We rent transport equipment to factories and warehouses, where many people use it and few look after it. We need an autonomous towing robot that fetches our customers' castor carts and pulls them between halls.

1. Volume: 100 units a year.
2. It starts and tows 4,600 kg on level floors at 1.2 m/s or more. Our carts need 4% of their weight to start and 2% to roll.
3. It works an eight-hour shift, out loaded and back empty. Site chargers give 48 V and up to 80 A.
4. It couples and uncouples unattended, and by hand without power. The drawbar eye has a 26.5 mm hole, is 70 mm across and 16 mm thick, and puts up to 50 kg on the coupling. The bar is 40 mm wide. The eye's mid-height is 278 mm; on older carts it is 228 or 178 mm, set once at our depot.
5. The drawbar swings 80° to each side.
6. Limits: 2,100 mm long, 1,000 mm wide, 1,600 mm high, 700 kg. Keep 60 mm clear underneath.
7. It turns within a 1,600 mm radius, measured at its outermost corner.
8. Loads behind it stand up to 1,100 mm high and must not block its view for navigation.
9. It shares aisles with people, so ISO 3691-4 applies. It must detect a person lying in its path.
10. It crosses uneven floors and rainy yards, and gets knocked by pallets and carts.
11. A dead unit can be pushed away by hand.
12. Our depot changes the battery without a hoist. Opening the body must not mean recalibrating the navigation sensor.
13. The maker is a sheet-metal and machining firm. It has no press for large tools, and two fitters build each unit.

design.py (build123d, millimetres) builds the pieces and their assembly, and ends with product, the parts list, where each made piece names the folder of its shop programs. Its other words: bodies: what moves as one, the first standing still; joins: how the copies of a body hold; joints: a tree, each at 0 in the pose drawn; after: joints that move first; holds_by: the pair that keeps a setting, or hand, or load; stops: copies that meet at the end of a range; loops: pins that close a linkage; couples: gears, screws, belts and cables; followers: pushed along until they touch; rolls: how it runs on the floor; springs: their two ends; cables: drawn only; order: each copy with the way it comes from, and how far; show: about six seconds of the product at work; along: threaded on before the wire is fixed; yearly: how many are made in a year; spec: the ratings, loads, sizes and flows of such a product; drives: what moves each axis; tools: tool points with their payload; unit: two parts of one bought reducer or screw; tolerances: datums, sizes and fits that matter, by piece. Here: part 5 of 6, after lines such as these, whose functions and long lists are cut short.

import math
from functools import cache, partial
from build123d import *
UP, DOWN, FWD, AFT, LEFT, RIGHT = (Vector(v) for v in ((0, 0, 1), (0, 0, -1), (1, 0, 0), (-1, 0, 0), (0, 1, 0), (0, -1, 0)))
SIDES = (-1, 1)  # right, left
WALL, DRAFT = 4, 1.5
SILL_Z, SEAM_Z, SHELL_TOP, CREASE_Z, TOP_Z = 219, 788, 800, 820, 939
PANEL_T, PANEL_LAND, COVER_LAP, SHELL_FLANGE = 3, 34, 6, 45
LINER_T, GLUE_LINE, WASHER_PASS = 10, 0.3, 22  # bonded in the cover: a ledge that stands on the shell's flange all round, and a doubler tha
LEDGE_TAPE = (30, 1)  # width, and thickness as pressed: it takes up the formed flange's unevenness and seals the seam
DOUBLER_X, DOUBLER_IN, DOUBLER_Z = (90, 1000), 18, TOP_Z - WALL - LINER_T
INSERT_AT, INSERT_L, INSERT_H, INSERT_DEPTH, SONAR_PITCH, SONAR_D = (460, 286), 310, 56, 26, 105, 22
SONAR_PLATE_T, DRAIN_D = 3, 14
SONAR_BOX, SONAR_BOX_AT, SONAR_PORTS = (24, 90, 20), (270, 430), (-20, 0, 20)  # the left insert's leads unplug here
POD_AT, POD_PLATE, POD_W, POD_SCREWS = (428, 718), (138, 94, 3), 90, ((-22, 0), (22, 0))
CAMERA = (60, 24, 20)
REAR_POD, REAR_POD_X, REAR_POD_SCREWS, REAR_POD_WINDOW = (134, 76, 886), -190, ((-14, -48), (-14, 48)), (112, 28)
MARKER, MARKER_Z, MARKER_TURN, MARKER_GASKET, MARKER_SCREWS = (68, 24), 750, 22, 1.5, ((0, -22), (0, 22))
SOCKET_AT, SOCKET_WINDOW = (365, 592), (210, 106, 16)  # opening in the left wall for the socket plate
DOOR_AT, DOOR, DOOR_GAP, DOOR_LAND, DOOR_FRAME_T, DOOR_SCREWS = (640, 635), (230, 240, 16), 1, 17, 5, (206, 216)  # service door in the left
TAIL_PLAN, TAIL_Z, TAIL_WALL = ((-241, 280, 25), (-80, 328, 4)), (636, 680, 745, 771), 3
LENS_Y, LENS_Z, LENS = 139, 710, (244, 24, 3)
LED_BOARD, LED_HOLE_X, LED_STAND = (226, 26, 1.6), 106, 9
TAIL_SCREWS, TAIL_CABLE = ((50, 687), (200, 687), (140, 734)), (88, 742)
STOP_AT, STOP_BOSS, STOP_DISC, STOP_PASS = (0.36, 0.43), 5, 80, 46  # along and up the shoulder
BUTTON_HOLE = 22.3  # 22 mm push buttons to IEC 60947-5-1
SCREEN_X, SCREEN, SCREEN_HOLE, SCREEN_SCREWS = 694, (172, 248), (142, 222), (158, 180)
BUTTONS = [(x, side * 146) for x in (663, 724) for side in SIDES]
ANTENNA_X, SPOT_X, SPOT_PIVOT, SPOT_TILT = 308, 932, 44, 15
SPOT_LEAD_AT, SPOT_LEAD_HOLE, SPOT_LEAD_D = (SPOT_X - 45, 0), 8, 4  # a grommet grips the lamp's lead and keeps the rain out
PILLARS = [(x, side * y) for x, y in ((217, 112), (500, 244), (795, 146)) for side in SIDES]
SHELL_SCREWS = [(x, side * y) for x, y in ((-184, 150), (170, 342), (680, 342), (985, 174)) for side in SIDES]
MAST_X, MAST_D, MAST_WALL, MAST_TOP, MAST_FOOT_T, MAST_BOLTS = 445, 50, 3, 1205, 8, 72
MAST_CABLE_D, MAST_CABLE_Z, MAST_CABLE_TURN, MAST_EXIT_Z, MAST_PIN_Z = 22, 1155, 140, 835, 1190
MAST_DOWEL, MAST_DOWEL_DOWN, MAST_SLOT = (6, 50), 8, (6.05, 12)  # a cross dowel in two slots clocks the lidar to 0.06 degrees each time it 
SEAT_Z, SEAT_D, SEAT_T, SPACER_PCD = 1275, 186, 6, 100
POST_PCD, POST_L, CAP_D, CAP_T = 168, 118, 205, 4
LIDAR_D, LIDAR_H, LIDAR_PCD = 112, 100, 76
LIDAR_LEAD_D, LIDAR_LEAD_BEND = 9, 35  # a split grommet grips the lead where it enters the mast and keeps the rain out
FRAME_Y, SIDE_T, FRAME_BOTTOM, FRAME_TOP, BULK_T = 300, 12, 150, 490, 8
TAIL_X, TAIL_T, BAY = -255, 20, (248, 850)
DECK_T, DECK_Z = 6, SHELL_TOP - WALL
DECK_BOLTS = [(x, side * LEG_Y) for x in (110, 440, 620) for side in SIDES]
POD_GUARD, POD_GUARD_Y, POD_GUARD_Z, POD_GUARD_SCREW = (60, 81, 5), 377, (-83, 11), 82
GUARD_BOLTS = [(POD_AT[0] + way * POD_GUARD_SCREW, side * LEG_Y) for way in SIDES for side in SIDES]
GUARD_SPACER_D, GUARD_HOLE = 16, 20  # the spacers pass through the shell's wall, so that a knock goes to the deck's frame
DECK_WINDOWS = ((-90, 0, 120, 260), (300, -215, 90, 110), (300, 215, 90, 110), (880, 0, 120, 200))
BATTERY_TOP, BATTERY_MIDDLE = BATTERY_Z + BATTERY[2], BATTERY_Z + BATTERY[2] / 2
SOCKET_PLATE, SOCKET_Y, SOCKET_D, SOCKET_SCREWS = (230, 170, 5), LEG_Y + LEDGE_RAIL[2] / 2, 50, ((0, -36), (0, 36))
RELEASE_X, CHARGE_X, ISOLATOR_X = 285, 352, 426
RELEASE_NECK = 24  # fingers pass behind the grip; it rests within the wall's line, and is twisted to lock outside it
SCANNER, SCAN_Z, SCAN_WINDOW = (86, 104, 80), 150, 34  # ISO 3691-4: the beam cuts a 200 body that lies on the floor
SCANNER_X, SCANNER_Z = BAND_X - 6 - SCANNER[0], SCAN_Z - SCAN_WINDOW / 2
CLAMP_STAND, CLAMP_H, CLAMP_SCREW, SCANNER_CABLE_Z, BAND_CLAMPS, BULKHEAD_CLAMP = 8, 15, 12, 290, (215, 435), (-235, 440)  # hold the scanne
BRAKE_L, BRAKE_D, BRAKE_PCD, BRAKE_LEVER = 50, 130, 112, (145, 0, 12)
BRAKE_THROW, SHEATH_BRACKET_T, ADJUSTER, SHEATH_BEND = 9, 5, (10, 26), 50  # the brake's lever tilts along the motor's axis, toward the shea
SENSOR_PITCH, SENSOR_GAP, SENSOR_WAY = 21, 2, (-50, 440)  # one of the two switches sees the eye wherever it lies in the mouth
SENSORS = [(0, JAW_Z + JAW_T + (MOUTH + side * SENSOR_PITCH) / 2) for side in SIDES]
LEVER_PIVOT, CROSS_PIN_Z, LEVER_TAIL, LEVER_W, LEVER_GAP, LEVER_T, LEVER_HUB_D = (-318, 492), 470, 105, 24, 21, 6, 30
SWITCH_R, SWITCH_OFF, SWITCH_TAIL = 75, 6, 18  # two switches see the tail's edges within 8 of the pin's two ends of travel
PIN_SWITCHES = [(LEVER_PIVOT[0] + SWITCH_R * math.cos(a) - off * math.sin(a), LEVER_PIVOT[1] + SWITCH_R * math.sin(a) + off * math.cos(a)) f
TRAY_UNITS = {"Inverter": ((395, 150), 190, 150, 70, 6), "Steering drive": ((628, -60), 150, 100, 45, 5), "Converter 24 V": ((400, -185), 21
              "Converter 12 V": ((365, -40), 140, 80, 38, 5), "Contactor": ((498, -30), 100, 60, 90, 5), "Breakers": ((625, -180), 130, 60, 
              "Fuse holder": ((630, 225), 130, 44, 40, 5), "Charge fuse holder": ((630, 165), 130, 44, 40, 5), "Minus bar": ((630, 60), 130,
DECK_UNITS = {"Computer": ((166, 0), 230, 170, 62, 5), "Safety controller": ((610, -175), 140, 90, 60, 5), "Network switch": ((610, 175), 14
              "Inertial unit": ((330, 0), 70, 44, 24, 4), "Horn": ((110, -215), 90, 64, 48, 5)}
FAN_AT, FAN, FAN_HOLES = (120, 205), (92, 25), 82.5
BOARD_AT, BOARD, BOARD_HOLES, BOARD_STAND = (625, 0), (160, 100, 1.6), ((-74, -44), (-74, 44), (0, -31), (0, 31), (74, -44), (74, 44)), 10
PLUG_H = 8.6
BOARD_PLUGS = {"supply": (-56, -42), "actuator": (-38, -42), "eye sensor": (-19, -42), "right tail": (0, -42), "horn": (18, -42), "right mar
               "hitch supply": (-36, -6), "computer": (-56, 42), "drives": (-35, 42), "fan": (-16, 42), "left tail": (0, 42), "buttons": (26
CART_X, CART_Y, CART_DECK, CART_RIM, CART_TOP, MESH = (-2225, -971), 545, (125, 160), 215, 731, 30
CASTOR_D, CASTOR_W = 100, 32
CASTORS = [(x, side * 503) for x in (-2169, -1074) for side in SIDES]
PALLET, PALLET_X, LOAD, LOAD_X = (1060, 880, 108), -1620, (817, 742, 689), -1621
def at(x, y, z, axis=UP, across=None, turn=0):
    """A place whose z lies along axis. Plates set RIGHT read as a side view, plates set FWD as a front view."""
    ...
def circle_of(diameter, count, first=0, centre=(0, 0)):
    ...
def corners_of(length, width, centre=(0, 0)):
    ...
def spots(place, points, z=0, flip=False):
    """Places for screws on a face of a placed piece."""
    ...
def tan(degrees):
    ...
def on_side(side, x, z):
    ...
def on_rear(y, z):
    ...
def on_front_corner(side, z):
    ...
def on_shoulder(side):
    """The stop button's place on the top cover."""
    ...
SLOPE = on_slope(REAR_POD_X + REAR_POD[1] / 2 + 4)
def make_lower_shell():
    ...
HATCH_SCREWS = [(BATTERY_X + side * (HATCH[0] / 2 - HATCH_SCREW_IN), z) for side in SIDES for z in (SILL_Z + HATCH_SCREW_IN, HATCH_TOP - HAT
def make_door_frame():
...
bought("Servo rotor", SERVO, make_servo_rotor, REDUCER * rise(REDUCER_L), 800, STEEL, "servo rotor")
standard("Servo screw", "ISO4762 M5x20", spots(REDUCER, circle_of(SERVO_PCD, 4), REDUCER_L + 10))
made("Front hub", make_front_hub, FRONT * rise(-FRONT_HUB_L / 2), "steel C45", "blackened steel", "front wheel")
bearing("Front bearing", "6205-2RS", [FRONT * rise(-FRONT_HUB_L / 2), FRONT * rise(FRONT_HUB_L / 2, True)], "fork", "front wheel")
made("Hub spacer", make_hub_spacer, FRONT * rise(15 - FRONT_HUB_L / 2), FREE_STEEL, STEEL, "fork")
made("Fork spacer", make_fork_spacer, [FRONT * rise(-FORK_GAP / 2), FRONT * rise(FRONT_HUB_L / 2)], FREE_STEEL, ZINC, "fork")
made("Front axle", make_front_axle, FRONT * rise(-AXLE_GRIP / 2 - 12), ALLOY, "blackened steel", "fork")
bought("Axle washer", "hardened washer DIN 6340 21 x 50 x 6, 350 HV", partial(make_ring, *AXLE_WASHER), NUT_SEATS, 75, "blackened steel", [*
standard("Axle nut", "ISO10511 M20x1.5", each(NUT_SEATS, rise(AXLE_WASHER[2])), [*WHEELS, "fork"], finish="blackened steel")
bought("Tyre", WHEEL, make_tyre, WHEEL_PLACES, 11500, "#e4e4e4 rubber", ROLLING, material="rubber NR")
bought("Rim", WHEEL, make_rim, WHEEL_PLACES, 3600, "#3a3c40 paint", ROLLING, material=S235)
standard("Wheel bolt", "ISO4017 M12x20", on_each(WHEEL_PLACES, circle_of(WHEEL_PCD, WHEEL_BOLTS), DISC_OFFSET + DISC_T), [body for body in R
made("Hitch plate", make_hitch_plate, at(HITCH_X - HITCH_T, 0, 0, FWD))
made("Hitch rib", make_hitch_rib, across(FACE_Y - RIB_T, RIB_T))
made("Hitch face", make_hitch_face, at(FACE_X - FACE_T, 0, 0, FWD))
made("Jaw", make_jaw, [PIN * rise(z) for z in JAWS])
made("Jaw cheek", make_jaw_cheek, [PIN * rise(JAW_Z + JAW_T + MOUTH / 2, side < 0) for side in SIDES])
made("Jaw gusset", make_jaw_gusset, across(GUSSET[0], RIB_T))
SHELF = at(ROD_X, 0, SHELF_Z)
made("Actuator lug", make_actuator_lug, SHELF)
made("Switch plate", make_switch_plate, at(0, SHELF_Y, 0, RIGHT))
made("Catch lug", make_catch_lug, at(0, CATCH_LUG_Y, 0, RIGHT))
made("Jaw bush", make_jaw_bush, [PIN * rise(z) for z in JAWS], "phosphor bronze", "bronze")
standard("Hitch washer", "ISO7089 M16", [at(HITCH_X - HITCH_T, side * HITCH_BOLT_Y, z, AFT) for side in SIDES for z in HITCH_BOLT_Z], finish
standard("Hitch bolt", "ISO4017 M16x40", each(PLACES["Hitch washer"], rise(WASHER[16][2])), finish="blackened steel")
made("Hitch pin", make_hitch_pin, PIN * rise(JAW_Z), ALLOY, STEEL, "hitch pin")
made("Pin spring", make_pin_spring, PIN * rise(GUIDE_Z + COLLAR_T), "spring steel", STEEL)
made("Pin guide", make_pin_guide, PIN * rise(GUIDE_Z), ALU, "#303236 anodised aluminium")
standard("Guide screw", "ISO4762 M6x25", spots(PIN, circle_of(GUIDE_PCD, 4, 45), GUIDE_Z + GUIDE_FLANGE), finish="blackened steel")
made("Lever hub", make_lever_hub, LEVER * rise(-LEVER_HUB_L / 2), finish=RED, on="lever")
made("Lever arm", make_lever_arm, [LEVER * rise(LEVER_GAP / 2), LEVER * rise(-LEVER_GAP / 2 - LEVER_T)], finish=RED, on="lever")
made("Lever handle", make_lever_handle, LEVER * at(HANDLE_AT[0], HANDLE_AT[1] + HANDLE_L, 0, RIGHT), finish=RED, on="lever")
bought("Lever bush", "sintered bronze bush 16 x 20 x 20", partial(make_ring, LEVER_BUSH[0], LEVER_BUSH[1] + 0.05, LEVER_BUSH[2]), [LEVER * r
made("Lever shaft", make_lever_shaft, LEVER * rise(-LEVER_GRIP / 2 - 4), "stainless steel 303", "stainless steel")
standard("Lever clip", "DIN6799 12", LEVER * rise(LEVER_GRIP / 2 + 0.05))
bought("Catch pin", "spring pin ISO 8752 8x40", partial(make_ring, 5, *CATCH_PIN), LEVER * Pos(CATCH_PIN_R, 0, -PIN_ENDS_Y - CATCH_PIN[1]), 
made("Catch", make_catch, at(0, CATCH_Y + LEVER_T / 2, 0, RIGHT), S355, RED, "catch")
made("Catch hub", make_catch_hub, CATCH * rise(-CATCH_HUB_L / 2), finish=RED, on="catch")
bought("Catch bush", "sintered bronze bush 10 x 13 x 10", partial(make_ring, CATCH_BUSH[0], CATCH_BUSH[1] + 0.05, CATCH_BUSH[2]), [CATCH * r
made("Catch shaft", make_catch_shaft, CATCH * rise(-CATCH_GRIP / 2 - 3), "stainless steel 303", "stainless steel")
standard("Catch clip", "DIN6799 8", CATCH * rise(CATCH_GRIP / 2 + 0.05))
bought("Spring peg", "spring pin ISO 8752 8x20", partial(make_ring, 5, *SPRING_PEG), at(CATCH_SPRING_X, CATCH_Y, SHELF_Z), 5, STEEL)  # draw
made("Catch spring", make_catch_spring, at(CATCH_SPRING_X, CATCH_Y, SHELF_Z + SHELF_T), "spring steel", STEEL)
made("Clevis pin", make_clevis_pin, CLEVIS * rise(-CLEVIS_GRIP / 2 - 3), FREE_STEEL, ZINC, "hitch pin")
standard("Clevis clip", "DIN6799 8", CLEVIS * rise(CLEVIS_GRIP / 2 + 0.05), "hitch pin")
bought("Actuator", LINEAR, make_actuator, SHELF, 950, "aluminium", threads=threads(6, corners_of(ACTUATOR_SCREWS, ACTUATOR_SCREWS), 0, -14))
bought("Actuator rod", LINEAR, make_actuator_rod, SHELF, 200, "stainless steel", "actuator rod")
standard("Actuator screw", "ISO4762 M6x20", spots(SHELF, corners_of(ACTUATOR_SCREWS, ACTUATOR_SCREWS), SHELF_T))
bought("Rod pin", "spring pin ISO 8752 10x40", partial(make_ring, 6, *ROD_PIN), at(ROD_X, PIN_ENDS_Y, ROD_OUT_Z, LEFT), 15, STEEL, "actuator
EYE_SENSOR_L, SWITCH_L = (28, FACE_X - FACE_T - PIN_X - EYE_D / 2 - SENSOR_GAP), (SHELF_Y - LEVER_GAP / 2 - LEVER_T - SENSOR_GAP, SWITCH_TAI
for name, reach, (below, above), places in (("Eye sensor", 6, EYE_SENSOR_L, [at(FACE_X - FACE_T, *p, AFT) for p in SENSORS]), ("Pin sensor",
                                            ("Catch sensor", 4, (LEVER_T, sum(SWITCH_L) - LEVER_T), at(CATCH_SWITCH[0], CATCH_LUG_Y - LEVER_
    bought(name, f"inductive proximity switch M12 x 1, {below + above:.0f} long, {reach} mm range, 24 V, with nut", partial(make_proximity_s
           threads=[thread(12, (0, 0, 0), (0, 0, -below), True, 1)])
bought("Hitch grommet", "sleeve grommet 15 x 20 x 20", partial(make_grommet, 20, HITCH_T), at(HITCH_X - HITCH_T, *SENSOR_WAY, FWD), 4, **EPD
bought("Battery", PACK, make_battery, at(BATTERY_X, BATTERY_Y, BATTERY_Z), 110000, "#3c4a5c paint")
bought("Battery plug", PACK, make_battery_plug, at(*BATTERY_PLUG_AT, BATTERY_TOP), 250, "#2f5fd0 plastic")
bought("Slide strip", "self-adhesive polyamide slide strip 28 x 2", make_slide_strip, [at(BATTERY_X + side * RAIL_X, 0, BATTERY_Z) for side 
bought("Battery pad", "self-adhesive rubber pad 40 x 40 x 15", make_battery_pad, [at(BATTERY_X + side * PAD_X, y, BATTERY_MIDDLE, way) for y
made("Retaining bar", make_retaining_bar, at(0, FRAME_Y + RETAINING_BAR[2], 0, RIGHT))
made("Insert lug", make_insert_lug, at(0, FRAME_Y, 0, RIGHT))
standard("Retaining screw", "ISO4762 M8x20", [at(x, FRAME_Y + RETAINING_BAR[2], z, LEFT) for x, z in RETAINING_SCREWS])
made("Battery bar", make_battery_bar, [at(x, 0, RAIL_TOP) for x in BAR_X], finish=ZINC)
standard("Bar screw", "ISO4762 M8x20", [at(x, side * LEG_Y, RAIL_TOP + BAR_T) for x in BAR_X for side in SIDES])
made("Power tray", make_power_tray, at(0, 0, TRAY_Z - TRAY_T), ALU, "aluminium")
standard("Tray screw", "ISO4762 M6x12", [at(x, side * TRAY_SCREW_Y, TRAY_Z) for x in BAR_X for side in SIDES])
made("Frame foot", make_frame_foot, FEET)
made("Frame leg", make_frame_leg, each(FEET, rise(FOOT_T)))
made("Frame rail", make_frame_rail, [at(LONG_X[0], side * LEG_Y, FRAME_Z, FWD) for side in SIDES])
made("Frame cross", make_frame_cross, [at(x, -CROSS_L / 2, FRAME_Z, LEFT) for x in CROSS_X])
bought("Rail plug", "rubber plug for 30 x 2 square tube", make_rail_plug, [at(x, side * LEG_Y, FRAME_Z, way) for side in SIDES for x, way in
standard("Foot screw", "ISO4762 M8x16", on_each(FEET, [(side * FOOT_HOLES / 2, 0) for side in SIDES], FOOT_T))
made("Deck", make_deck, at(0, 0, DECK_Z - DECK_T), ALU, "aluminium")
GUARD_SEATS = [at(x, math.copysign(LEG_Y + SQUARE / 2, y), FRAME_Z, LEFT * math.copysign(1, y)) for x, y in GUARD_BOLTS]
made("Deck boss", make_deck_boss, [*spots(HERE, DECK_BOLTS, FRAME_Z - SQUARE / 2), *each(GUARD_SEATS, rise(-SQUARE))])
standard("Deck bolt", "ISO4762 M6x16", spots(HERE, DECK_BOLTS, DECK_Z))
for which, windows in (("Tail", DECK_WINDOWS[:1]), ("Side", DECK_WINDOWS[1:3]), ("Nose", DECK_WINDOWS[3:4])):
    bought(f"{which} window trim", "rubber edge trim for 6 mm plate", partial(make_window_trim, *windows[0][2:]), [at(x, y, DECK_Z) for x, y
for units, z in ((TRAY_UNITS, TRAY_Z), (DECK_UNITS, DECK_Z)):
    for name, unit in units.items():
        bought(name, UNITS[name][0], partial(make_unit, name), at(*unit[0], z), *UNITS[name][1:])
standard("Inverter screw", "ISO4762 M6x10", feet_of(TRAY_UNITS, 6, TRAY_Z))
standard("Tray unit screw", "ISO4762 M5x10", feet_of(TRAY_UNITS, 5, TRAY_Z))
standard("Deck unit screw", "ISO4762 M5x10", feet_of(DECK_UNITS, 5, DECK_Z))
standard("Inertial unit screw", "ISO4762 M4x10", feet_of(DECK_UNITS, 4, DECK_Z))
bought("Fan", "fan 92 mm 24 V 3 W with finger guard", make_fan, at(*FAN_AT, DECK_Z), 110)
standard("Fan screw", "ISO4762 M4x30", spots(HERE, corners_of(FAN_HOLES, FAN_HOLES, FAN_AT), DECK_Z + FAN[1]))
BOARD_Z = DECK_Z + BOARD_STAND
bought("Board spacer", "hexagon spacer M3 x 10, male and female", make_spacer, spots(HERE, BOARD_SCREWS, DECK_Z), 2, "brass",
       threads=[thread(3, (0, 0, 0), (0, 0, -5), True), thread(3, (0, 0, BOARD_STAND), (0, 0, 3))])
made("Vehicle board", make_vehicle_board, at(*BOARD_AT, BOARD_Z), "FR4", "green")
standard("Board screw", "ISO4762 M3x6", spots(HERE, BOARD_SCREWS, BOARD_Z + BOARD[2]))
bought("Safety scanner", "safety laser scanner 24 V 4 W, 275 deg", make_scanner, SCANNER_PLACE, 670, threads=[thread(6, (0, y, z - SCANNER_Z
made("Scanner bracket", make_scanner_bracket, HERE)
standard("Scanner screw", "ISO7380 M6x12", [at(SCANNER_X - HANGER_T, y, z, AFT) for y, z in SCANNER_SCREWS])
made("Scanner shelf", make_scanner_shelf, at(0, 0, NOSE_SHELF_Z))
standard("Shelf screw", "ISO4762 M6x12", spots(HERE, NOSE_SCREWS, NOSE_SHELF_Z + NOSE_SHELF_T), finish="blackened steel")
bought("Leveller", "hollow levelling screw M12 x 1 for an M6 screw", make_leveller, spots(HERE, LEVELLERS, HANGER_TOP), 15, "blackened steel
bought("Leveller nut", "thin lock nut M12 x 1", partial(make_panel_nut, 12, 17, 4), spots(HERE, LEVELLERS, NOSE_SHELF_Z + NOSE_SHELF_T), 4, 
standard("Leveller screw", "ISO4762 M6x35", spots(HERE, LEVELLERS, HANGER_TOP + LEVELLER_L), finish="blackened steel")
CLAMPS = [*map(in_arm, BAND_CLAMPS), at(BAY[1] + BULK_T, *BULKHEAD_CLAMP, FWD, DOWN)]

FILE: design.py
bought("Cable clamp", "split cable clamp 6 mm with steel sleeve", make_cable_clamp, CLAMPS, 15)
standard("Clamp screw", "ISO7380 M5x20", on_each(CLAMPS, [(0, CLAMP_SCREW)], CLAMP_H))
RELEASE, CHARGE, ISOLATOR = (at(x, SOCKET_FACE, SOCKET_AT[1], LEFT) for x in (RELEASE_X, CHARGE_X, ISOLATOR_X))
bought("Charge socket", "finger-safe charging inlet 48 V 100 A, with two pilot contacts that break first", partial(make_wall_unit, False), CHARGE, 180)
bought("Isolator", "battery isolator switch 48 V 250 A", partial(make_wall_unit, True), ISOLATOR, 400)
standard("Socket screw", "ISO7380 M4x10", on_each((CHARGE, ISOLATOR), SOCKET_SCREWS, 4))
NUT_16 = dict(what="panel nut M16 x 1.5", shape=partial(make_panel_nut, 16, 22, 5), grams=8, finish="brass", threads=[thread(16, (0, 0, 0), (0, 0, 5), pitch=1.5)])
PULL = f"twist-lock pull handle M16, 30 stroke, screw-on grip on a {RELEASE_NECK} neck, with PTFE-lined Bowden cable and a 24 V break contact"
bought("Brake release", PULL, make_release_body, RELEASE, 50, "#d01f35 plastic", threads=[thread(16, (0, 0, 0), (0, 0, -18), True, 1.5)])
bought("Release handle", PULL, make_release_handle, RELEASE, 30, "#d01f35 plastic", "release handle")
bought("Brake release nut", places=RELEASE * rise(-SOCKET_PLATE[2], True), **NUT_16)

# Mast
MAST = at(MAST_X, 0, 0)
SEAT_TOP, ANODISED = SEAT_Z + SEAT_T, "#303236 anodised aluminium"
made("Mast foot", make_mast_foot, MAST * rise(DECK_Z))
made("Mast", make_mast, MAST * rise(DECK_Z + MAST_FOOT_T))
MAST_HOLES = [MAST * at(*(way * (MAST_D / 2 - 2 * MAST_WALL) + UP * z), way, UP) for way, z in ((LEFT, MAST_EXIT_Z), (MAST_CABLE_WAY, MAST_CABLE_Z))]
bought("Mast cable grommet", "grommet 17 x 22", partial(make_grommet, MAST_CABLE_D, 2 * MAST_WALL), MAST_HOLES[0], 2, **EPDM)
bought("Mast entry grommet", "split sealing grommet 8 x 22", partial(make_grommet, MAST_CABLE_D, 2 * MAST_WALL, LIDAR_LEAD_D), MAST_HOLES[1], 3, **EPDM)
standard("Mast bolt", "ISO4762 M6x25", spots(MAST, corners_of(MAST_BOLTS, MAST_BOLTS), DECK_Z + MAST_FOOT_T))
standard("Mast nut", "ISO10511 M6", spots(MAST, corners_of(MAST_BOLTS, MAST_BOLTS), DECK_Z - DECK_T, True))
made("Mast head", make_mast_head, MAST * rise(MAST_TOP - MAST_SPIGOT), ALU, ANODISED)
standard("Mast dowel", "ISO2338 6x50", at(MAST_X, -MAST_DOWEL[1] / 2, MAST_TOP - MAST_DOWEL_DOWN, LEFT), finish="blackened steel")
standard("Mast head screw", "ISO7380 M5x12", [MAST * at(*(way * MAST_D / 2 + UP * MAST_PIN_Z), way) for way in (FWD, AFT)], finish="blackened steel")
made("Seat spacer", make_seat_spacer, spots(MAST, circle_of(SPACER_PCD, 4, 45), SEAT_Z - SPACER_L), ALU, ANODISED)
standard("Seat screw", "ISO4762 M5x75", spots(MAST, circle_of(SPACER_PCD, 4, 45), MAST_TOP, True), finish="blackened steel")
made("Lidar seat", make_lidar_seat, MAST * rise(SEAT_Z), ALU, ANODISED)
bought("Lidar", "3D lidar, 360 deg, 32 lines, 12 V 12 W, with a plugged lead", make_lidar, MAST * rise(SEAT_TOP), 1000, "#1c1d20 plastic", threads=threads(5, circle_of(LIDAR_PCD, 4), 0, 10))
standard("Lidar screw", "ISO7380 M5x12", spots(MAST, circle_of(LIDAR_PCD, 4), SEAT_Z, True), finish="blackened steel")
made("Cap post", make_cap_post, spots(MAST, circle_of(POST_PCD, 4, 45), SEAT_TOP), ALU, ANODISED)
standard("Post screw", "ISO7380 M5x16", spots(MAST, circle_of(POST_PCD, 4, 45), SEAT_Z, True), finish="blackened steel")
made("Lidar cap", make_lidar_cap, MAST * rise(SEAT_TOP + POST_L), ALU, ANODISED)
standard("Cap screw", "ISO7380 M5x12", spots(MAST, circle_of(POST_PCD, 4, 45), SEAT_TOP + POST_L + CAP_T), finish="blackened steel")

# Shell and its fittings
made("Lower shell", make_lower_shell, HERE, "ABS", WHITE)
WIDE = dict(what="wide washer ISO 7093 M6", shape=partial(make_ring, *WIDE_WASHER), grams=3, finish="blackened steel")
bought("Shell washer", places=spots(HERE, SHELL_SCREWS, SHELL_TOP), **WIDE)
standard("Shell screw", "ISO7380 M6x12", each(PLACES["Shell washer"], rise(WIDE_WASHER[2])))
made("Tail housing", make_tail_housing, HERE, "ABS", BLACK)
made("Tail lens", make_tail_lens, [at(TAIL_PLAN[0][0] + 1.5, side * LENS_Y, LENS_Z, AFT) for side in SIDES], "acrylic", "#ff2a3c plastic")
TAIL_BOARDS = [at(TAIL_BOARD_X + LED_BOARD[2], side * LENS_Y, LENS_Z, AFT, LEFT * side) for side in SIDES]
made("Tail board", make_tail_board, TAIL_BOARDS, "FR4", "white")
standard("Tail board screw", "TAPPING 2.9x9.5", on_each(TAIL_BOARDS, ((-LED_HOLE_X, 0), (LED_HOLE_X, 0)), 0, True))
standard("Tail screw", "TAPPING 4.2x16", [on_rear(side * y, z) * rise(-WALL, True) for side in SIDES for y, z in TAIL_SCREWS])

POD_SEATS = [on_side(side, *POD_AT) for side in SIDES]
PODS = each(POD_SEATS, rise(POD_PLATE[2]))
made("Pod plate", make_pod_plate, POD_SEATS, ALU_SHEET, "#8b8d92 paint")
bought("Pod grommet", "grommet 7 x 12", partial(make_grommet, 12, WALL + POD_PLATE[2]), each(POD_SEATS, rise(-WALL)), 1, **EPDM)
made("Side pod", make_side_pod, PODS, "PA12", BLACK)
standard("Side pod screw", "TAPPING 4.2x16", on_each(POD_SEATS, POD_SCREWS, -WALL, True))
made("Pod guard", make_pod_guard, [at(POD_AT[0], side * POD_GUARD_Y, FRAME_Z, UP, FWD * side) for side in SIDES])
made("Guard spacer", make_guard_spacer, GUARD_SEATS, FREE_STEEL, ZINC)
bought("Guard grommet", "sealing grommet 16 x 20", partial(make_grommet, GUARD_HOLE, WALL, GUARD_SPACER_D - 0.4), [on_side(math.copysign(1, y), x, FRAME_Z) * rise(-WALL) for x, y in GUARD_BOLTS], 1, **EPDM)
standard("Guard screw", "ISO4762 M6x65", each(GUARD_SEATS, rise(GUARD_SPACER_L + POD_GUARD[2])), finish="blackened steel")
made("Rear pod", make_rear_pod, HERE, "PA12", BLACK)
standard("Rear pod screw", "TAPPING 4.2x16", spots(SLOPE, REAR_POD_SCREWS, -WALL, True))
LENSES = [*each(PODS, POD_LENS), REAR_LENS]
bought("Camera", "stereo depth camera, USB, 5 V 2 W", make_camera, LENSES, 70, "#101114 plastic", threads=[thread(3, p.position, (p * rise(-8)).position) for p in CAMERA_SCREWS])
standard("Camera screw", "ISO4762 M3x10", each(LENSES, *each(CAMERA_SCREWS, rise(4))), finish="blackened steel")
MARKERS = [on_front_corner(side, MARKER_Z) for side in SIDES]
bought("Marker gasket", "EPDM pad for the marker lamp", make_marker_gasket, MARKERS, 2, **EPDM)
bought("Marker lamp", "LED marker lamp 24 V 1 W", make_marker_lamp, each(MARKERS, rise(MARKER_GASKET)), 25, "#8c1f2a plastic", material="PC")
standard("Marker screw", "TAPPING 4.2x16", on_each(MARKERS, MARKER_SCREWS, -WALL - 0.1, True))  # the heads bear with their rims on the hollow corner
INSERTS = [INSERT_FLOOR, Pos(INSERT_AT[0], 0, 0) * Rot(0, 0, 180) * Pos(-INSERT_AT[0], 0, 0) * INSERT_FLOOR]
made("Side insert", make_side_insert, INSERTS, "ABS", WHITE)
made("Sonar plate", make_sonar_plate, INSERTS, ALU_SHEET, DARK)
bought("Insert washer", places=on_each(INSERTS, INSERT_SCREWS, SONAR_PLATE_T), **WIDE)
standard("Insert screw", "ISO4762 M6x70", each(PLACES["Insert washer"], rise(WIDE_WASHER[2])), finish="blackened steel")
bought("Sonar", "ultrasonic distance sensor M22 x 1, 24 V 1 W", make_sonar, on_each(INSERTS, SONARS, SONAR_PLATE_T), 35, "#3a3c40 plastic", threads=[thread(22, (0, 0, 0), (0, 0, -24), True, 1)])
NUT_22 = dict(shape=partial(make_panel_nut, 22, 26, 5), grams=4, threads=[thread(22, (0, 0, 0), (0, 0, 5), pitch=1)])
bought("Sonar nut", "panel nut M22 x 1", places=on_each(INSERTS, SONARS, -3, True), **NUT_22)
SONAR_HUB = at(SONAR_BOX_AT[0], FRAME_Y, SONAR_BOX_AT[1], LEFT, AFT)
bought("Sonar box", "passive sensor distribution box 24 V, three keyed M8 sockets", make_sonar_box, SONAR_HUB, 60)
standard("Sonar box screw", "ISO4762 M4x30", spots(SONAR_HUB, SONAR_BOX_SCREWS, SONAR_BOX[2]))
DOOR_SEAT = on_side(1, *DOOR_AT)
LEFT_WALL = DOOR_SEAT * Rot(0, 180, 0) * Pos(-DOOR_AT[0], -DOOR_AT[1], 0)  # the side view, laid on the wall's outside
made("Door frame", make_door_frame, LEFT_WALL * rise(WALL), ALU, "aluminium")
made("Service door", make_service_door, DOOR_SEAT * rise(-WALL), "ABS", WHITE)
standard("Door screw", "ISO7380 M5x10", spots(DOOR_SEAT, corners_of(*DOOR_SCREWS)))
made("Battery hatch", make_battery_hatch, LEFT_WALL, "ABS", WHITE)
standard("Hatch screw", "ISO7380 M5x10", spots(LEFT_WALL, HATCH_SCREWS, flip=True))

# Top cover and its fittings
PANEL_Z = TOP_Z + WIDE_WASHER[2]  # the washers let the foam be squeezed by a third
PANEL_TOP = PANEL_Z + PANEL_T
made("Pillar", make_pillar, spots(HERE, PILLARS, DECK_Z), ALU, "aluminium")
standard("Pillar screw", "ISO4762 M6x16", spots(HERE, PILLARS, DECK_Z - DECK_T, True))
made("Top cover", make_top_cover, HERE, "ABS", WHITE)
made("Cover ledge", make_cover_ledge, [at(0, 0, SHELL_TOP + LEDGE_TAPE[1]), at(0, 0, SHELL_TOP + LEDGE_TAPE[1] + LINER_T, DOWN)], "ABS", WHITE)
bought("Ledge tape", "self-adhesive foam strip 30 x 2", make_ledge_tape, at(0, 0, SHELL_TOP), 30, "black rubber", material="foam")
made("Cover doubler", make_cover_doubler, at(0, 0, DOUBLER_Z), "ABS", WHITE)
bought("Panel gasket", "self-adhesive foam strip 5 x 2.4", make_panel_gasket, at(0, 0, TOP_Z), 4, "black rubber", material="foam")
bought("Panel washer", places=spots(HERE, PILLARS, TOP_Z), **WIDE)
made("Top panel", make_top_panel, at(0, 0, PANEL_Z), ALU_SHEET, DARK)
standard("Panel screw", "ISO7380 M6x30", spots(HERE, PILLARS, PANEL_TOP), finish="blackened steel")
bought("Mast grommet", "grommet 50 x 58 for 3 mm sheet", make_mast_grommet, MAST * rise(PANEL_Z - 2), 12, **EPDM)
bought("Screen", "touch screen 10 inch, 12 V 8 W", make_screen, at(SCREEN_X, 0, PANEL_TOP), 900, "#16170f plastic", threads=threads(4, corners_of(*SCREEN_SCREWS), 0, 6))
standard("Screen screw", "ISO7380 M4x8", spots(HERE, corners_of(*SCREEN_SCREWS, (SCREEN_X, 0)), PANEL_Z, True))
bought("Push button", "lit push button 22 mm, 24 V", make_push_button, spots(HERE, BUTTONS, PANEL_TOP), 30, "#c9c5bd plastic", threads=[thread(22, (0, 0, 0), (0, 0, -20), True, 1)])
bought("Push button nut", "panel nut M22 x 1", places=spots(HERE, BUTTONS, PANEL_Z, True), **NUT_22)
bought("Antenna", "dual-band wireless antenna, M16 stud", make_antenna, at(ANTENNA_X, 0, PANEL_TOP), 160, WHITE, threads=[thread(16, (0, 0, 0), (0, 0, -18), True, 1.5)])
bought("Antenna nut", places=at(ANTENNA_X, 0, PANEL_Z, DOWN), **NUT_16)
STOPS = [on_shoulder(side) * rise(STOP_BOSS) for side in SIDES]
made("Right bezel", make_right_bezel, HERE, "PA12", "#4a4c52 plastic")
made("Left bezel", make_left_bezel, HERE, "PA12", "#4a4c52 plastic")
bought("Stop disc", "yellow legend disc for a 22 mm stop button", partial(make_ring, BUTTON_HOLE, STOP_DISC, 2), STOPS, 8, "#f2d21b plastic", material="ABS")
bought("Stop button", "emergency stop button 22 mm, two break contacts, 24 V", make_stop_button, each(STOPS, rise(2)), 60, "#d01f35 plastic", threads=[thread(22, (0, 0, 0), (0, 0, -20), True, 1)])
bought("Stop button nut", "panel nut M22 x 1", places=each(STOPS, rise(-3, True)), **NUT_22)
SPOT, SPOT_LAMP = at(SPOT_X, 0, TOP_Z), "blue LED warning spot lamp 24 V 10 W"
SPOT_AXIS = at(SPOT_X, 0, TOP_Z + SPOT_PIVOT, RIGHT)
made("Spot bracket", make_spot_bracket, SPOT)
bought("Spot lamp", SPOT_LAMP, make_spot_lamp, SPOT * Pos(0, 0, SPOT_PIVOT) * Rot(0, SPOT_TILT, 0), 480, DARK)
bought("Spot lens", SPOT_LAMP, make_spot_lens, PLACES["Spot lamp"], 30, "#2f5fd0 plastic")
bought("Cover grommet", "sealing sleeve grommet 3.5 x 8 x 14", partial(make_grommet, SPOT_LEAD_HOLE, WALL + LINER_T, SPOT_LEAD_D), at(*SPOT_LEAD_AT, DOUBLER_Z), 1, **EPDM)
standard("Spot foot bolt", "ISO7380 M8x35", SPOT * rise(SPOT_T), finish="blackened steel")
made("Spot backing", make_spot_backing, SPOT * rise(-WALL - LINER_T, True), finish=ZINC)
standard("Spot pivot bolt", "ISO4762 M8x75", SPOT_AXIS * rise(SPOT_GAP / 2 + SPOT_T), finish="blackened steel")
standard("Spot nut", "ISO10511 M8", [SPOT * rise(-WALL - LINER_T - SPOT_T, True), SPOT_AXIS * rise(-SPOT_GAP / 2 - SPOT_T, True)], finish="blackened steel")

# The cart that it tows
CART, CASTOR_BODIES = "mesh-sided platform cart 1250 x 1090 with drawbar", [f"castor {k + 1}" for k in range(len(CASTORS))]
bought("Cart", CART, make_cart, HERE, 62000, "#55585d paint", "cart", prop=True)
bought("Cart side", CART, make_cart_side, [at(sum(CART_X) / 2, side * (CART_Y - 12.5), (CART_RIM + CART_TOP) / 2, RIGHT) for side in SIDES], 9000, "#6b6e73 paint", "cart", prop=True)
bought("Cart wheel", CART, make_castor_wheel, [at(x, y + CASTOR_W / 2, CASTOR_D / 2, RIGHT) for x, y in CASTORS], 500, "#c2102b plastic", CASTOR_BODIES, prop=True)
bought("Pallet", "pallet 1060 x 880", make_pallet, at(PALLET_X, 0, CART_DECK[1]), 14000, "#cfd5dc paint", "cart", prop=True)
bought("Load", "strapped stack of boards", make_load, at(LOAD_X, 0, CART_DECK[1] + PALLET[2]), 250000, "#e3e7ee paint", "cart", prop=True)



def cable(d, colour, *corners, radius=None, ends=("chassis", "chassis")):
    """A run through these corners, each rounded to five diameters or to what its legs allow."""
    points = [Vector(p) for p in corners]
    legs = [b - a for a, b in zip(points, points[1:])]
    ways = [leg.normalized() for leg in legs]
    room = [leg.length * (0.96 if k in (0, len(legs) - 1) else 0.49) for k, leg in enumerate(legs)]
    through = [(ends[0], points[0], ways[0])]
    for k, corner in enumerate(points[1:-1]):
        reach = min((radius or 5 * d) * tan(ways[k].get_angle(ways[k + 1]) / 2), room[k], room[k + 1])
        through += [("chassis", corner - ways[k] * reach, ways[k]), ("chassis", corner + ways[k + 1] * reach, ways[k + 1])]
    through.append((ends[1], points[-1], ways[-1]))
    return {"d": d, "finish": colour if colour == STEEL else f"{colour} rubber",
            "through": [[body, [round(v, 1) for v in p], [round(v, 3) for v in way]] for body, p, way in through]}


def up(point, z):
    """From a terminal or plug straight up or down to this height."""
    return [Vector(point), Vector(point[0], point[1], z) if isinstance(point, tuple) else Vector(point.X, point.Y, z)]


def down(point, z):
    return up(point, z)[::-1]


def hop(d, colour, start, end, z, *between):
    return cable(d, colour, *up(start, z), *[(x, y, z) for x, y in between], *down(end, z))


def out_of(place, reach):
    return [place.position, (place * rise(reach)).position]


def terminals(name):
    return [p.position for p in spots(PLACES[name][0], terminal_spots(name), {**TRAY_UNITS, **DECK_UNITS}[name][3] + TERMINAL_H)]


def lane(window, dx, dy, low, high):
    """Up through one of the deck's windows."""
    x, y, *_ = window
    return [(x + dx, y + dy, z) for z in (low, high)]


TAIL_WINDOW, RIGHT_WINDOW, LEFT_WINDOW, NOSE_WINDOW = DECK_WINDOWS
INVERTER, DRIVE, SUPPLY_24, SUPPLY_12, CONTACTOR, BREAKERS, FUSE, CHARGE_FUSE, MINUS = map(terminals, TRAY_UNITS)
COMPUTER, SAFETY, SWITCH, (INERTIAL,), (HORN,) = map(terminals, DECK_UNITS)
PACK_MINUS, PACK_PLUS = ((BATTERY_PLUG_AT[0] - 6, BATTERY_PLUG_AT[1] + side * 18, BATTERY_TOP + BATTERY_PLUG[2] / 2) for side in SIDES)
PLUG = {name: (BOARD_AT[0] + x, BOARD_AT[1] + y, BOARD_Z + BOARD[2] + PLUG_H) for name, (x, y) in BOARD_PLUGS.items()}
(CHARGE_PLUS, CHARGE_MINUS, PILOT), (ISOLATOR_IN, ISOLATOR_OUT, _) = (spots(unit, ((-12, -4), (12, -4), (0, -18)), -40, True) for unit in (CHARGE, ISOLATOR))
PHASES = [(MOTOR * Pos(*p)).position for p in MOTOR_STUDS]
ENCODER_LEAD, BRAKE_OUT = (ENCODERS[0] * Pos(38, 0, 12)).position, out_of(BRAKE * BRAKE_LEAD, 20)
SERVO_LEADS = each(PLACES["Steering servo"], *SERVO_PLUGS)
on_mast = lambda r, z: Vector(MAST_X, 0, z) + MAST_CABLE_WAY * r


def tail_lead(side, *rest):
    x, y = TAIL_BOARD_X + LED_BOARD[2] + 1.6, side * TAIL_CABLE[0]
    return cable(3, "black", *up((x, y, LENS_Z), TAIL_CABLE[1]), *lane(TAIL_WINDOW, 30, y, TAIL_CABLE[1], 840), *rest)


def side_camera_lead(side, terminal):
    pod = PODS[side > 0]
    corners = [(pod * place).position for place in (POD_LENS * rise(-CAMERA[2]), rise(9), rise(-45))]
    return cable(4, "blue", *corners, *lane(DECK_WINDOWS[1 + (side > 0)], -30, side * 40, POD_AT[1], 900), (150, side * 160, 900), *down(terminal, 900))


def right_sonar_leads(terminal):
    """Three leads on one plug: they rise between the side plate and the shell."""
    leads = []
    for k, sonar in enumerate(PLACES["Sonar"][:3]):
        end, turn = out_of(sonar * rise(-24, True), 20)
        x, z = 230 - 6 * k, 400 + 6 * k
        way = [(turn.X, -356, z), (x, -356, z + 60), (x, -356, 680), *lane(RIGHT_WINDOW, 30 - 6 * k, -42, 720, 886 + 5 * k)]
        leads.append(cable(4, "grey", end, turn, (turn.X, turn.Y, 340), *way, *down(terminal, 886 + 5 * k)))
    return leads


def left_sonar_leads(terminal):
    """Three leads, slack enough to stand the hatch aside, plug into the box behind its rear edge; one lead goes on from there."""
    leads = []
    for sonar, socket in zip(PLACES["Sonar"][:2:-1], SONAR_SOCKETS):
        (end, turn), (plug, bend) = out_of(sonar * rise(-24, True), 16), out_of(SONAR_HUB * socket, 20)
        leads.append(cable(4, "grey", end, turn, (turn.X + 80, 345, 340), (turn.X + 80, 345, plug.Z), bend, plug))
    return [*leads, cable(6, "grey", *out_of(SONAR_HUB * at(SONAR_BOX[0] / 2, 0, SONAR_BOX[2] / 2, FWD), 24), (224, 356, 470), (224, 356, 680), *lane(LEFT_WINDOW, 24, 42, 720, 890),
                          (400, 120, 890), (400, -120, 890), *down(terminal, 890))]


def button_lead(k):
    x, y = BUTTONS[k]
    return cable(3, "grey", *up((x, y, PANEL_TOP - 36), 888), (x - 20, y * 0.45, 872 - 4 * k), *down(PLUG["buttons"], 860 - 4 * k))


def eye_lead(k):
    """Up inside the hitch and through its plate, with a loop that lets the hitch down."""
    end, turn = out_of(PLACES["Eye sensor"][k] * rise(-EYE_SENSOR_L[0], True), 19 - 6 * k)
    y, z = SENSOR_WAY[0] + 5 * k - 2.5, SENSOR_WAY[1]
    return cable(4, "black", end, turn, (turn.X, y * 0.2, 330), (turn.X - 8, y, 400), (turn.X - 8, y, z), (-232, y, z), (-185, y, z - 60), (-160, y, z), (-160, y, 600),
                 *lane(TAIL_WINDOW, 40 + 5 * k, -122, 680, 826), (250, -142, 826), (420, -92, 826), (570, -85, 826), *down(PLUG["eye sensor"], 834))


def pin_lead(k):
    end, turn = out_of(PLACES["Pin sensor"][k] * rise(SWITCH_TAIL), 10)
    return cable(3, "yellow", end, turn, (-215, turn.Y, turn.Z), (-185, turn.Y, 400), (-160 - 5 * k, turn.Y, 440), (-160 - 5 * k, turn.Y, 620),
                 *lane(TAIL_WINDOW, 15 + 5 * k, -95, 720, 856), (250, -156, 856), (400, -156, 894), *down(SAFETY[7], 894))


def catch_lead():
    end, turn = out_of(PLACES["Catch sensor"][0] * rise(sum(SWITCH_L) - LEVER_T), 10)  # its loop hangs clear of the ballast
    return cable(3, "yellow", end, turn, (-180, turn.Y, 380), (-150, turn.Y, 440), (-150, turn.Y - 6, 620),
                 *lane(TAIL_WINDOW, 25, -95, 720, 856), (250, -156, 856), (400, -156, 894), *down(SAFETY[7], 894))


def release_cable():
    """The sheath, from the adjuster round the frame's leg to the handle's back, and the wire in it, which pulls the brake's lever along the motor's axis."""
    z = SHEATH_SEAT.position.Z
    way = [(x, y, z) for x, y in ((0, 308), (30, 338), (73, 338), (161, 250), (RELEASE_X, 250))]
    return [cable(6, "black", (SHEATH_SEAT * rise(ADJUSTER[1] - 8)).position, *way, (RELEASE * rise(-40)).position, radius=SHEATH_BEND),
            cable(2, STEEL, (BRAKE * Pos(*BRAKE_LEVER)).position, *way, (RELEASE * rise(-34)).position, radius=SHEATH_BEND, ends=("brake lever", "release handle"))]


# Rails
#   48 V   battery, 51.2 V 200 Ah -> its plug -> 125 A fuse -> isolator -> contactor -> inverter (51 A rated, 115 A at peak torque, 25 mm2)
#          and, through the 30 A breaker, steering drive (20 A, 4 mm2); the returns meet on the minus bar
#          the charging inlet (25 mm2) lies behind the isolator and a 100 A fuse of its own
#   key    behind the isolator and a 5 A breaker -> the logic of both drives; from it the inverter precharges both, and only then does the contactor close
#   24 V   converter behind the isolator and the 10 A breaker, 15 A -> safety controller (brake 1.3 A, contactor coil 0.5 A, hitch 3 A, scanner, sonars, encoders)
#          and vehicle board (1.2 A, a fuse in each branch)
#   12 V   converter behind the isolator and a 5 A breaker, 12 A -> computer (5 A; screen, cameras and inertial unit on its ports) and network switch (lidar 1 A)
# Drivers and inputs
#   traction motor: inverter, three phase leads and one for its rotor sensor and thermistor; its brake: safety controller, or the Bowden cable of the release handle
#   steering servo: steering drive, power and feedback leads
#   both safety encoders: safety controller, which limits the speed and switches the scanner's fields by speed, direction and steering angle
#   hitch actuator: H-bridge on the vehicle board, whose only supply is a safe output of the safety controller, on at standstill and off at any stop
#   eye sensors (in parallel) and three panel buttons: inputs of the vehicle board; lamps, horn and fan: its low-side outputs
#   pin home, pin lifted, catch shut, the inlet's pilots, the release handle's contact and the reset button: inputs of the safety controller;
#          it allows no travel with a plug in the inlet or the brake released, and only creep unless the pin is home and locked
#   scanner (two channels) and sonars: a stop of category 1; the inverter brakes within the tyres' grip, the steering stays live, and at standstill the torque goes off and the brake closes
#   stop buttons (two channels each): cut the hitch at once, stop the tug in the same way, then drop the contactor until the reset button is pressed
#   CAN: computer -> vehicle board -> inverter -> steering drive -> battery
CABLES = [
    hop(10, "red", PACK_PLUS, FUSE[1], 625),
    cable(10, "red", *up(FUSE[0], 690), (480, 255, 690), *down(out_of(ISOLATOR_IN, 50)[1], 690)[:1], *out_of(ISOLATOR_IN, 50)[::-1]),
    cable(10, "red", *out_of(ISOLATOR_OUT, 42), *up(out_of(ISOLATOR_OUT, 42)[1], 665)[1:], (520, 150, 665), *down(CONTACTOR[1], 665)),
    hop(10, "red", CONTACTOR[2], INVERTER[3], 670),
    hop(10, "black", PACK_MINUS, MINUS[5], 615),
    hop(10, "black", MINUS[0], INVERTER[7], 645),
    *[hop(10, "orange", terminal, stud, 650) for terminal, stud in zip(INVERTER[::4], PHASES)],
    hop(10, "red", CONTACTOR[1], CHARGE_FUSE[1], 690),
    cable(10, "red", *up(CHARGE_FUSE[0], 715), *down(out_of(CHARGE_PLUS, 50)[1], 715)[:1], *out_of(CHARGE_PLUS, 50)[::-1]),
    cable(10, "black", *out_of(CHARGE_MINUS, 42), *up(out_of(CHARGE_MINUS, 42)[1], 735)[1:], *down(MINUS[3], 735)),
    hop(5, "red", CONTACTOR[3], BREAKERS[4], 645, (560, -60)),
    hop(5, "red", BREAKERS[0], DRIVE[0], 610, (560, -170), (560, -120)),
    hop(5, "black", MINUS[1], DRIVE[4], 610),
    hop(5, "red", CONTACTOR[1], BREAKERS[5], 652, (545, -120)),
    hop(4, "red", BREAKERS[5], BREAKERS[6], 590), hop(4, "red", BREAKERS[6], BREAKERS[7], 590),
    hop(4, "red", BREAKERS[1], SUPPLY_24[1], 600, (590, -225)),
    hop(4, "red", BREAKERS[2], SUPPLY_12[1], 685, (610, -215)),
    hop(4, "red", BREAKERS[3], INVERTER[2], 700), hop(4, "red", BREAKERS[3], DRIVE[1], 620),
    hop(4, "black", MINUS[2], SUPPLY_24[3], 630, (590, 22), (445, 22)),
    hop(4, "black", MINUS[4], SUPPLY_12[3], 590, (600, 22), (430, 22)),
    cable(7, "orange", *up(DRIVE[3], SERVO_LEADS[0].position.Z), *out_of(SERVO_LEADS[0], 60)[::-1]),
    cable(6, "green", *up(DRIVE[7], SERVO_LEADS[1].position.Z), *out_of(SERVO_LEADS[1], 60)[::-1]),
    hop(6, "green", (MOTOR * Pos(*MOTOR_PLUG)).position, INVERTER[9], 680),
    *release_cable(),
    hop(5, "violet", INVERTER[11], DRIVE[5], 625),
    hop(5, "violet", DRIVE[6], (*BATTERY_BUS, BATTERY_TOP - 10), 600),
    # through the side windows
    cable(6, "red", *up(SUPPLY_24[0], 700), *lane(RIGHT_WINDOW, -10, -20, 740, 850), *down(PLUG["supply"], 850)),
    cable(6, "red", *up(SUPPLY_24[2], 690), *lane(RIGHT_WINDOW, 10, 0, 730, 905), *down(SAFETY[0], 905)),
    cable(6, "red", *up(SUPPLY_12[0], 670), *lane(RIGHT_WINDOW, -30, 35, 670, 905), *down(COMPUTER[4], 905)),
    cable(5, "red", *up(SUPPLY_12[2], 710), *lane(LEFT_WINDOW, 10, -35, 710, 870), *down(SWITCH[0], 870)),
    cable(4, "yellow", *up(CONTACTOR[0], 710), *lane(RIGHT_WINDOW, 30, 35, 710, 874), *down(SAFETY[6], 884)),
    cable(5, "violet", *up(INVERTER[1], 730), *lane(LEFT_WINDOW, -10, -35, 730, 845), (440, 110, 845), *down(PLUG["drives"], 845)),
    cable(4, "yellow", *up(INVERTER[5], 720), *lane(LEFT_WINDOW, 10, -10, 720, 878), (390, 60, 878), (390, -60, 878), *down(SAFETY[12], 900)),
    *[cable(4, "yellow", *out_of(place, 18), *up(out_of(place, 18)[1] + aside * 30, 650), *lane(LEFT_WINDOW, -10 - 6 * k, 10, 720, 910 + 5 * k),
            (380, 60, 910 + 5 * k), (380, -60, 910 + 5 * k), *down(SAFETY[8 + k], 910 + 5 * k))
      for k, (place, aside) in enumerate(((PILOT, AFT), (RELEASE * Pos(0, 5, -40) * rise(0, True), FWD)))],
    # through the nose window
    cable(4, "yellow", *up(DRIVE[2], 710), *lane(NOSE_WINDOW, -40, -40, 710, 880), *down(SAFETY[16], 880)),
    cable(5, "green", *out_of(ENCODERS[1] * at(38, 0, 12, FWD), 26), (1015, -70, 628), *lane(NOSE_WINDOW, 0, -80, 628, 890), *down(SAFETY[11], 890)),
    cable(6, "black", *up((SCANNER_X + 36, 0, SCANNER_Z + SCANNER[2]), SCANNER_CABLE_Z), *[(in_arm(along) * rise(CLAMP_STAND)).position for along in (490, 110)],
          *[(BAY[1] + BULK_T + CLAMP_STAND, BULKHEAD_CLAMP[0], z) for z in (330, 600)], *lane(NOSE_WINDOW, -25, -80, 720, 896), (770, -105, 896), (750, -200, 896), *down(SAFETY[5], 896)),
    *[cable(3, "black", *out_of(marker * rise(0, True), 40), (860, side * 200, 735), *lane(NOSE_WINDOW, -40, side * 60, 735, 840), (730, side * 70, 840), *down(PLUG[f"{which} marker"], 830))
      for side, which, marker in zip(SIDES, ("right", "left"), PLACES["Marker lamp"])],
    # through the tail window, and last the sonars' and side cameras' leads through the side windows
    cable(5, "black", *up((SHELF * Pos(*ACTUATOR_LEAD)).position, 540), (-160, -30, 570), (-160, -60, 480), (-160, -100, 570), *lane(TAIL_WINDOW, 30, -110, 700, 832), (250, -150, 832), (420, -100, 832), *down(PLUG["actuator"], 833)),
    *map(eye_lead, range(len(SENSORS))), *map(pin_lead, range(len(PIN_SWITCHES))), catch_lead(),
    cable(6, "green", *up(ENCODER_LEAD, 525), (-45, ENCODER_LEAD.Y, 570), (-45, ENCODER_LEAD.Y, 660), *lane(TAIL_WINDOW, 45, -80, 720, 866), (-10, -168, 866), (250, -168, 866), (400, -168, 918), *down(SAFETY[4], 918)),
    cable(5, "yellow", BRAKE_OUT[0], *up(BRAKE_OUT[1], 640), *lane(TAIL_WINDOW, 50, -95, 700, 846), (250, -162, 846), (400, -162, 880), *down(SAFETY[1], 912)),
    tail_lead(-1, (30, -135, 840), (250, -135, 840), *down(PLUG["right tail"], 840)),
    tail_lead(1, (30, 135, 840), (250, 135, 840), *down(PLUG["left tail"], 840)),
    *right_sonar_leads(SAFETY[2]), *left_sonar_leads(SAFETY[13]),
    side_camera_lead(-1, COMPUTER[2]), side_camera_lead(1, COMPUTER[7]),
    # on the deck
    cable(4, "blue", (REAR_LENS * rise(-CAMERA[2])).position, *out_of(SLOPE, -30), (-20, -20, 892), *down(COMPUTER[0], 892)),
    hop(5, "violet", COMPUTER[9], PLUG["computer"], 904, (445, 75)),
    hop(6, "blue", COMPUTER[6], SWITCH[2], 912, (150, 180)),
    hop(6, "blue", SAFETY[15], SWITCH[1], 896),
    hop(5, "yellow", SAFETY[10], PLUG["hitch supply"], 886),
    hop(4, "grey", INERTIAL, COMPUTER[3], 888),
    cable(6, "grey", *out_of(at(SCREEN_X - SCREEN_HOLE[0] / 2 + 1, 70, PANEL_TOP - 18, AFT), 260), *down(COMPUTER[5], 910)),
    cable(3, "black", *up((ANTENNA_X, 0, PANEL_TOP - 18), 900), *down(COMPUTER[8], 900)),
    hop(3, "black", HORN, PLUG["horn"], 872, (250, -170), (520, -100)),
    hop(3, "black", (FAN_AT[0], FAN_AT[1] - FAN[0] / 2 + 1.5, DECK_Z + FAN[1]), PLUG["fan"], 852),
    *[button_lead(k) for k in (0, 1, 3)],
    hop(3, "yellow", (*BUTTONS[2], PANEL_TOP - 36), SAFETY[17], 882),
    cable(4, "yellow", *out_of(STOPS[0] * rise(-40, True), 16), (450, -215, 830), (505, -190, 850), (515, -190, 922), *down(SAFETY[3], 922)),
    cable(4, "yellow", *out_of(STOPS[1] * rise(-40, True), 16), (450, 215, 830), (520, 100, 900), *down(SAFETY[14], 900)),
    cable(SPOT_LEAD_D, "black", *out_of(PLACES["Spot lamp"][0] * at(26, -35, SPOT_RISE, AFT), 55), *up((*SPOT_LEAD_AT, TOP_Z + 45), 862), (800, -10, 850), *down(PLUG["spot"], 850)),
    cable(LIDAR_LEAD_D, "black", on_mast(68, SEAT_TOP + 8), on_mast(68, SEAT_Z - 18), on_mast(98, SEAT_Z - 55), on_mast(98, MAST_CABLE_Z), on_mast(-16, MAST_CABLE_Z), (MAST_X, -12, MAST_EXIT_Z - 2),
          (MAST_X, 90, MAST_EXIT_Z - 2), (520, 205, 835), (560, 228, 875), *down(SWITCH[3], 875), radius=LIDAR_LEAD_BEND),
]

# ---------------------------------------------------------------- joins and order of assembly

def joined(how, *pairs):
    """Pairs of pieces, copy by copy; a single copy is joined to every copy of the other."""
    found = []
    for pair in pairs:
        a, b = ([name] if name not in PLACES else copies(name) for name in pair)
        count = max(len(a), len(b))
        found += [[a[k * len(a) // count], b[k * len(b) // count], how] for k in range(count)]
    return found

JOINS = [
    *joined("weld",  # MIG fillets
            *[(piece, plate) for plate in ("Side plate", "Left side plate") for piece in ("Floor", "Bulkhead", "Tail plate", "Battery guide")],
            *[(copy, "Side plate") for copy in ("Top rail-1", "Outrigger-1", "Outrigger-2")], *[(copy, "Left side plate") for copy in ("Top rail-2", "Outrigger-3", "Outrigger-4")],
            ("Bulkhead", "Floor"), ("Battery rail", "Floor"), ("Battery guide", "Floor"), ("Insert lug", "Retaining bar"), ("Steering cheek", "Bulkhead-2"), ("Steering cheek", "Steering deck"), ("Steering deck", "Bulkhead-2"),
            ("Right guard tube", "Outrigger-1"), ("Right guard tube", "Outrigger-2"), ("Right guard tube", "Steering cheek-1"), ("Right guard tube", "Guard band"),
            ("Left guard tube", "Outrigger-3"), ("Left guard tube", "Outrigger-4"), ("Left guard tube", "Steering cheek-2"), ("Left guard tube", "Guard band"),
            ("Scanner plate", "Guard band"), ("Shelf lug", "Guard band"), ("Skirt", "Tail plate"), ("Socket plate", "Top rail-2"),
            ("Right axle tube", "Axle flange-1"), ("Right axle tube", "Axle end-1"), ("Left axle tube", "Axle flange-2"), ("Left axle tube", "Axle end-2"),
            ("Fork leg", "Fork crown"), ("Steering socket", "Fork crown"), ("Hitch rib", "Hitch plate"), ("Hitch rib", "Hitch face"), ("Jaw", "Hitch face"), ("Jaw cheek", "Jaw-1"), ("Jaw cheek", "Jaw-2"),
            ("Jaw gusset", "Jaw-2"), ("Jaw gusset", "Hitch face"), ("Actuator lug", "Hitch plate"), ("Switch plate", "Hitch plate"), ("Switch plate", "Actuator lug"),
            ("Catch lug", "Hitch plate"), ("Catch lug", "Actuator lug"), ("Catch", "Catch hub"),
            ("Lever arm", "Lever hub"), ("Lever arm", "Lever handle"), ("Frame leg", "Frame foot"), ("Frame leg-1", "Frame rail-1"), ("Frame leg-3", "Frame rail-1"), ("Frame leg-2", "Frame rail-2"), ("Frame leg-4", "Frame rail-2"),
            ("Frame cross", "Frame rail-1"), ("Frame cross", "Frame rail-2"), ("Mast", "Mast foot"),
            *[(boss, f"Frame rail-{1 + (y > 0)}") for boss, (_, y) in zip(copies("Deck boss"), DECK_BOLTS + GUARD_BOLTS)]),
    *joined("press",
            ("Tube plug-1", "Right guard tube"), ("Tube plug-2", "Left guard tube"), ("Case dowel", "Right case"), ("Axle seal", "Axle flange"), ("Stem seal", "Steering head"),
            ("Differential bearing inner ring", "Differential case"),
            ("Lay bearing inner ring", "Lay shaft"), ("Hub bearing inner ring-1", "Right half shaft"), ("Hub bearing inner ring-2", "Left half shaft"), ("Front bearing outer ring", "Front hub"),
            ("Lower stem bearing outer ring", "Steering head"), ("Upper stem bearing outer ring", "Steering head"), ("Lower stem bearing inner ring", "Stem"),
            ("Stop peg-1", "Steering gear"), ("Stop peg-2", "Steering deck"), ("Stop peg-3", "Steering deck"), ("Rod pin", "Actuator rod"),
            ("Jaw bush", "Jaw"), ("Lever bush", "Lever hub"), ("Catch bush", "Catch hub"), ("Catch pin", "Lever arm"), ("Spring peg", "Actuator lug"), ("Mast grommet", "Top panel"), ("Mast dowel", "Mast head"),
            ("Rail plug", "Frame rail"), ("Pod grommet", "Pod plate"), ("Guard grommet", "Lower shell"), ("Hitch grommet", "Hitch plate"), ("Mast cable grommet", "Mast"), ("Mast entry grommet", "Mast"), ("Cover grommet", "Top cover"), ("Cover grommet", "Cover doubler"),
            ("Tail window trim", "Deck"), ("Side window trim", "Deck"), ("Nose window trim", "Deck")),
    *joined("snap", ("Lever clip", "Lever shaft"), ("Clevis clip", "Clevis pin"), ("Catch clip", "Catch shaft"), ("Brake circlip", "Traction rotor")),
    *joined("glue", ("Tail lens", "Tail housing"), ("Right bezel", "Top cover"), ("Left bezel", "Top cover"), ("Panel gasket", "Top cover"), ("Cover ledge", "Top cover"), ("Ledge tape", "Cover ledge"), ("Cover doubler", "Top cover"), ("Door frame", "Lower shell"),
            ("Slide strip", "Battery rail"), *zip(copies("Battery pad"), ("Side plate", "Side plate", "Retaining bar", "Retaining bar"))),
    *joined("rests", ("Pallet", "Cart"), ("Load", "Pallet")),
]


def named(*names):
    return [copy for name in names for copy in (copies(name) if name in PLACES else [name])]


def axis_of(copy, local=UP):
    return (place_of(copy) * Pos(*local)).position - place_of(copy).position


def put(names, way=None, travel=0, **more):
    """One step for what goes in together; the first of a group has no way in."""
    return [{"put": named(*names.split(", ")), **({"from": [round(v, 5) for v in way], "travel": travel} if way else {}), **more}]
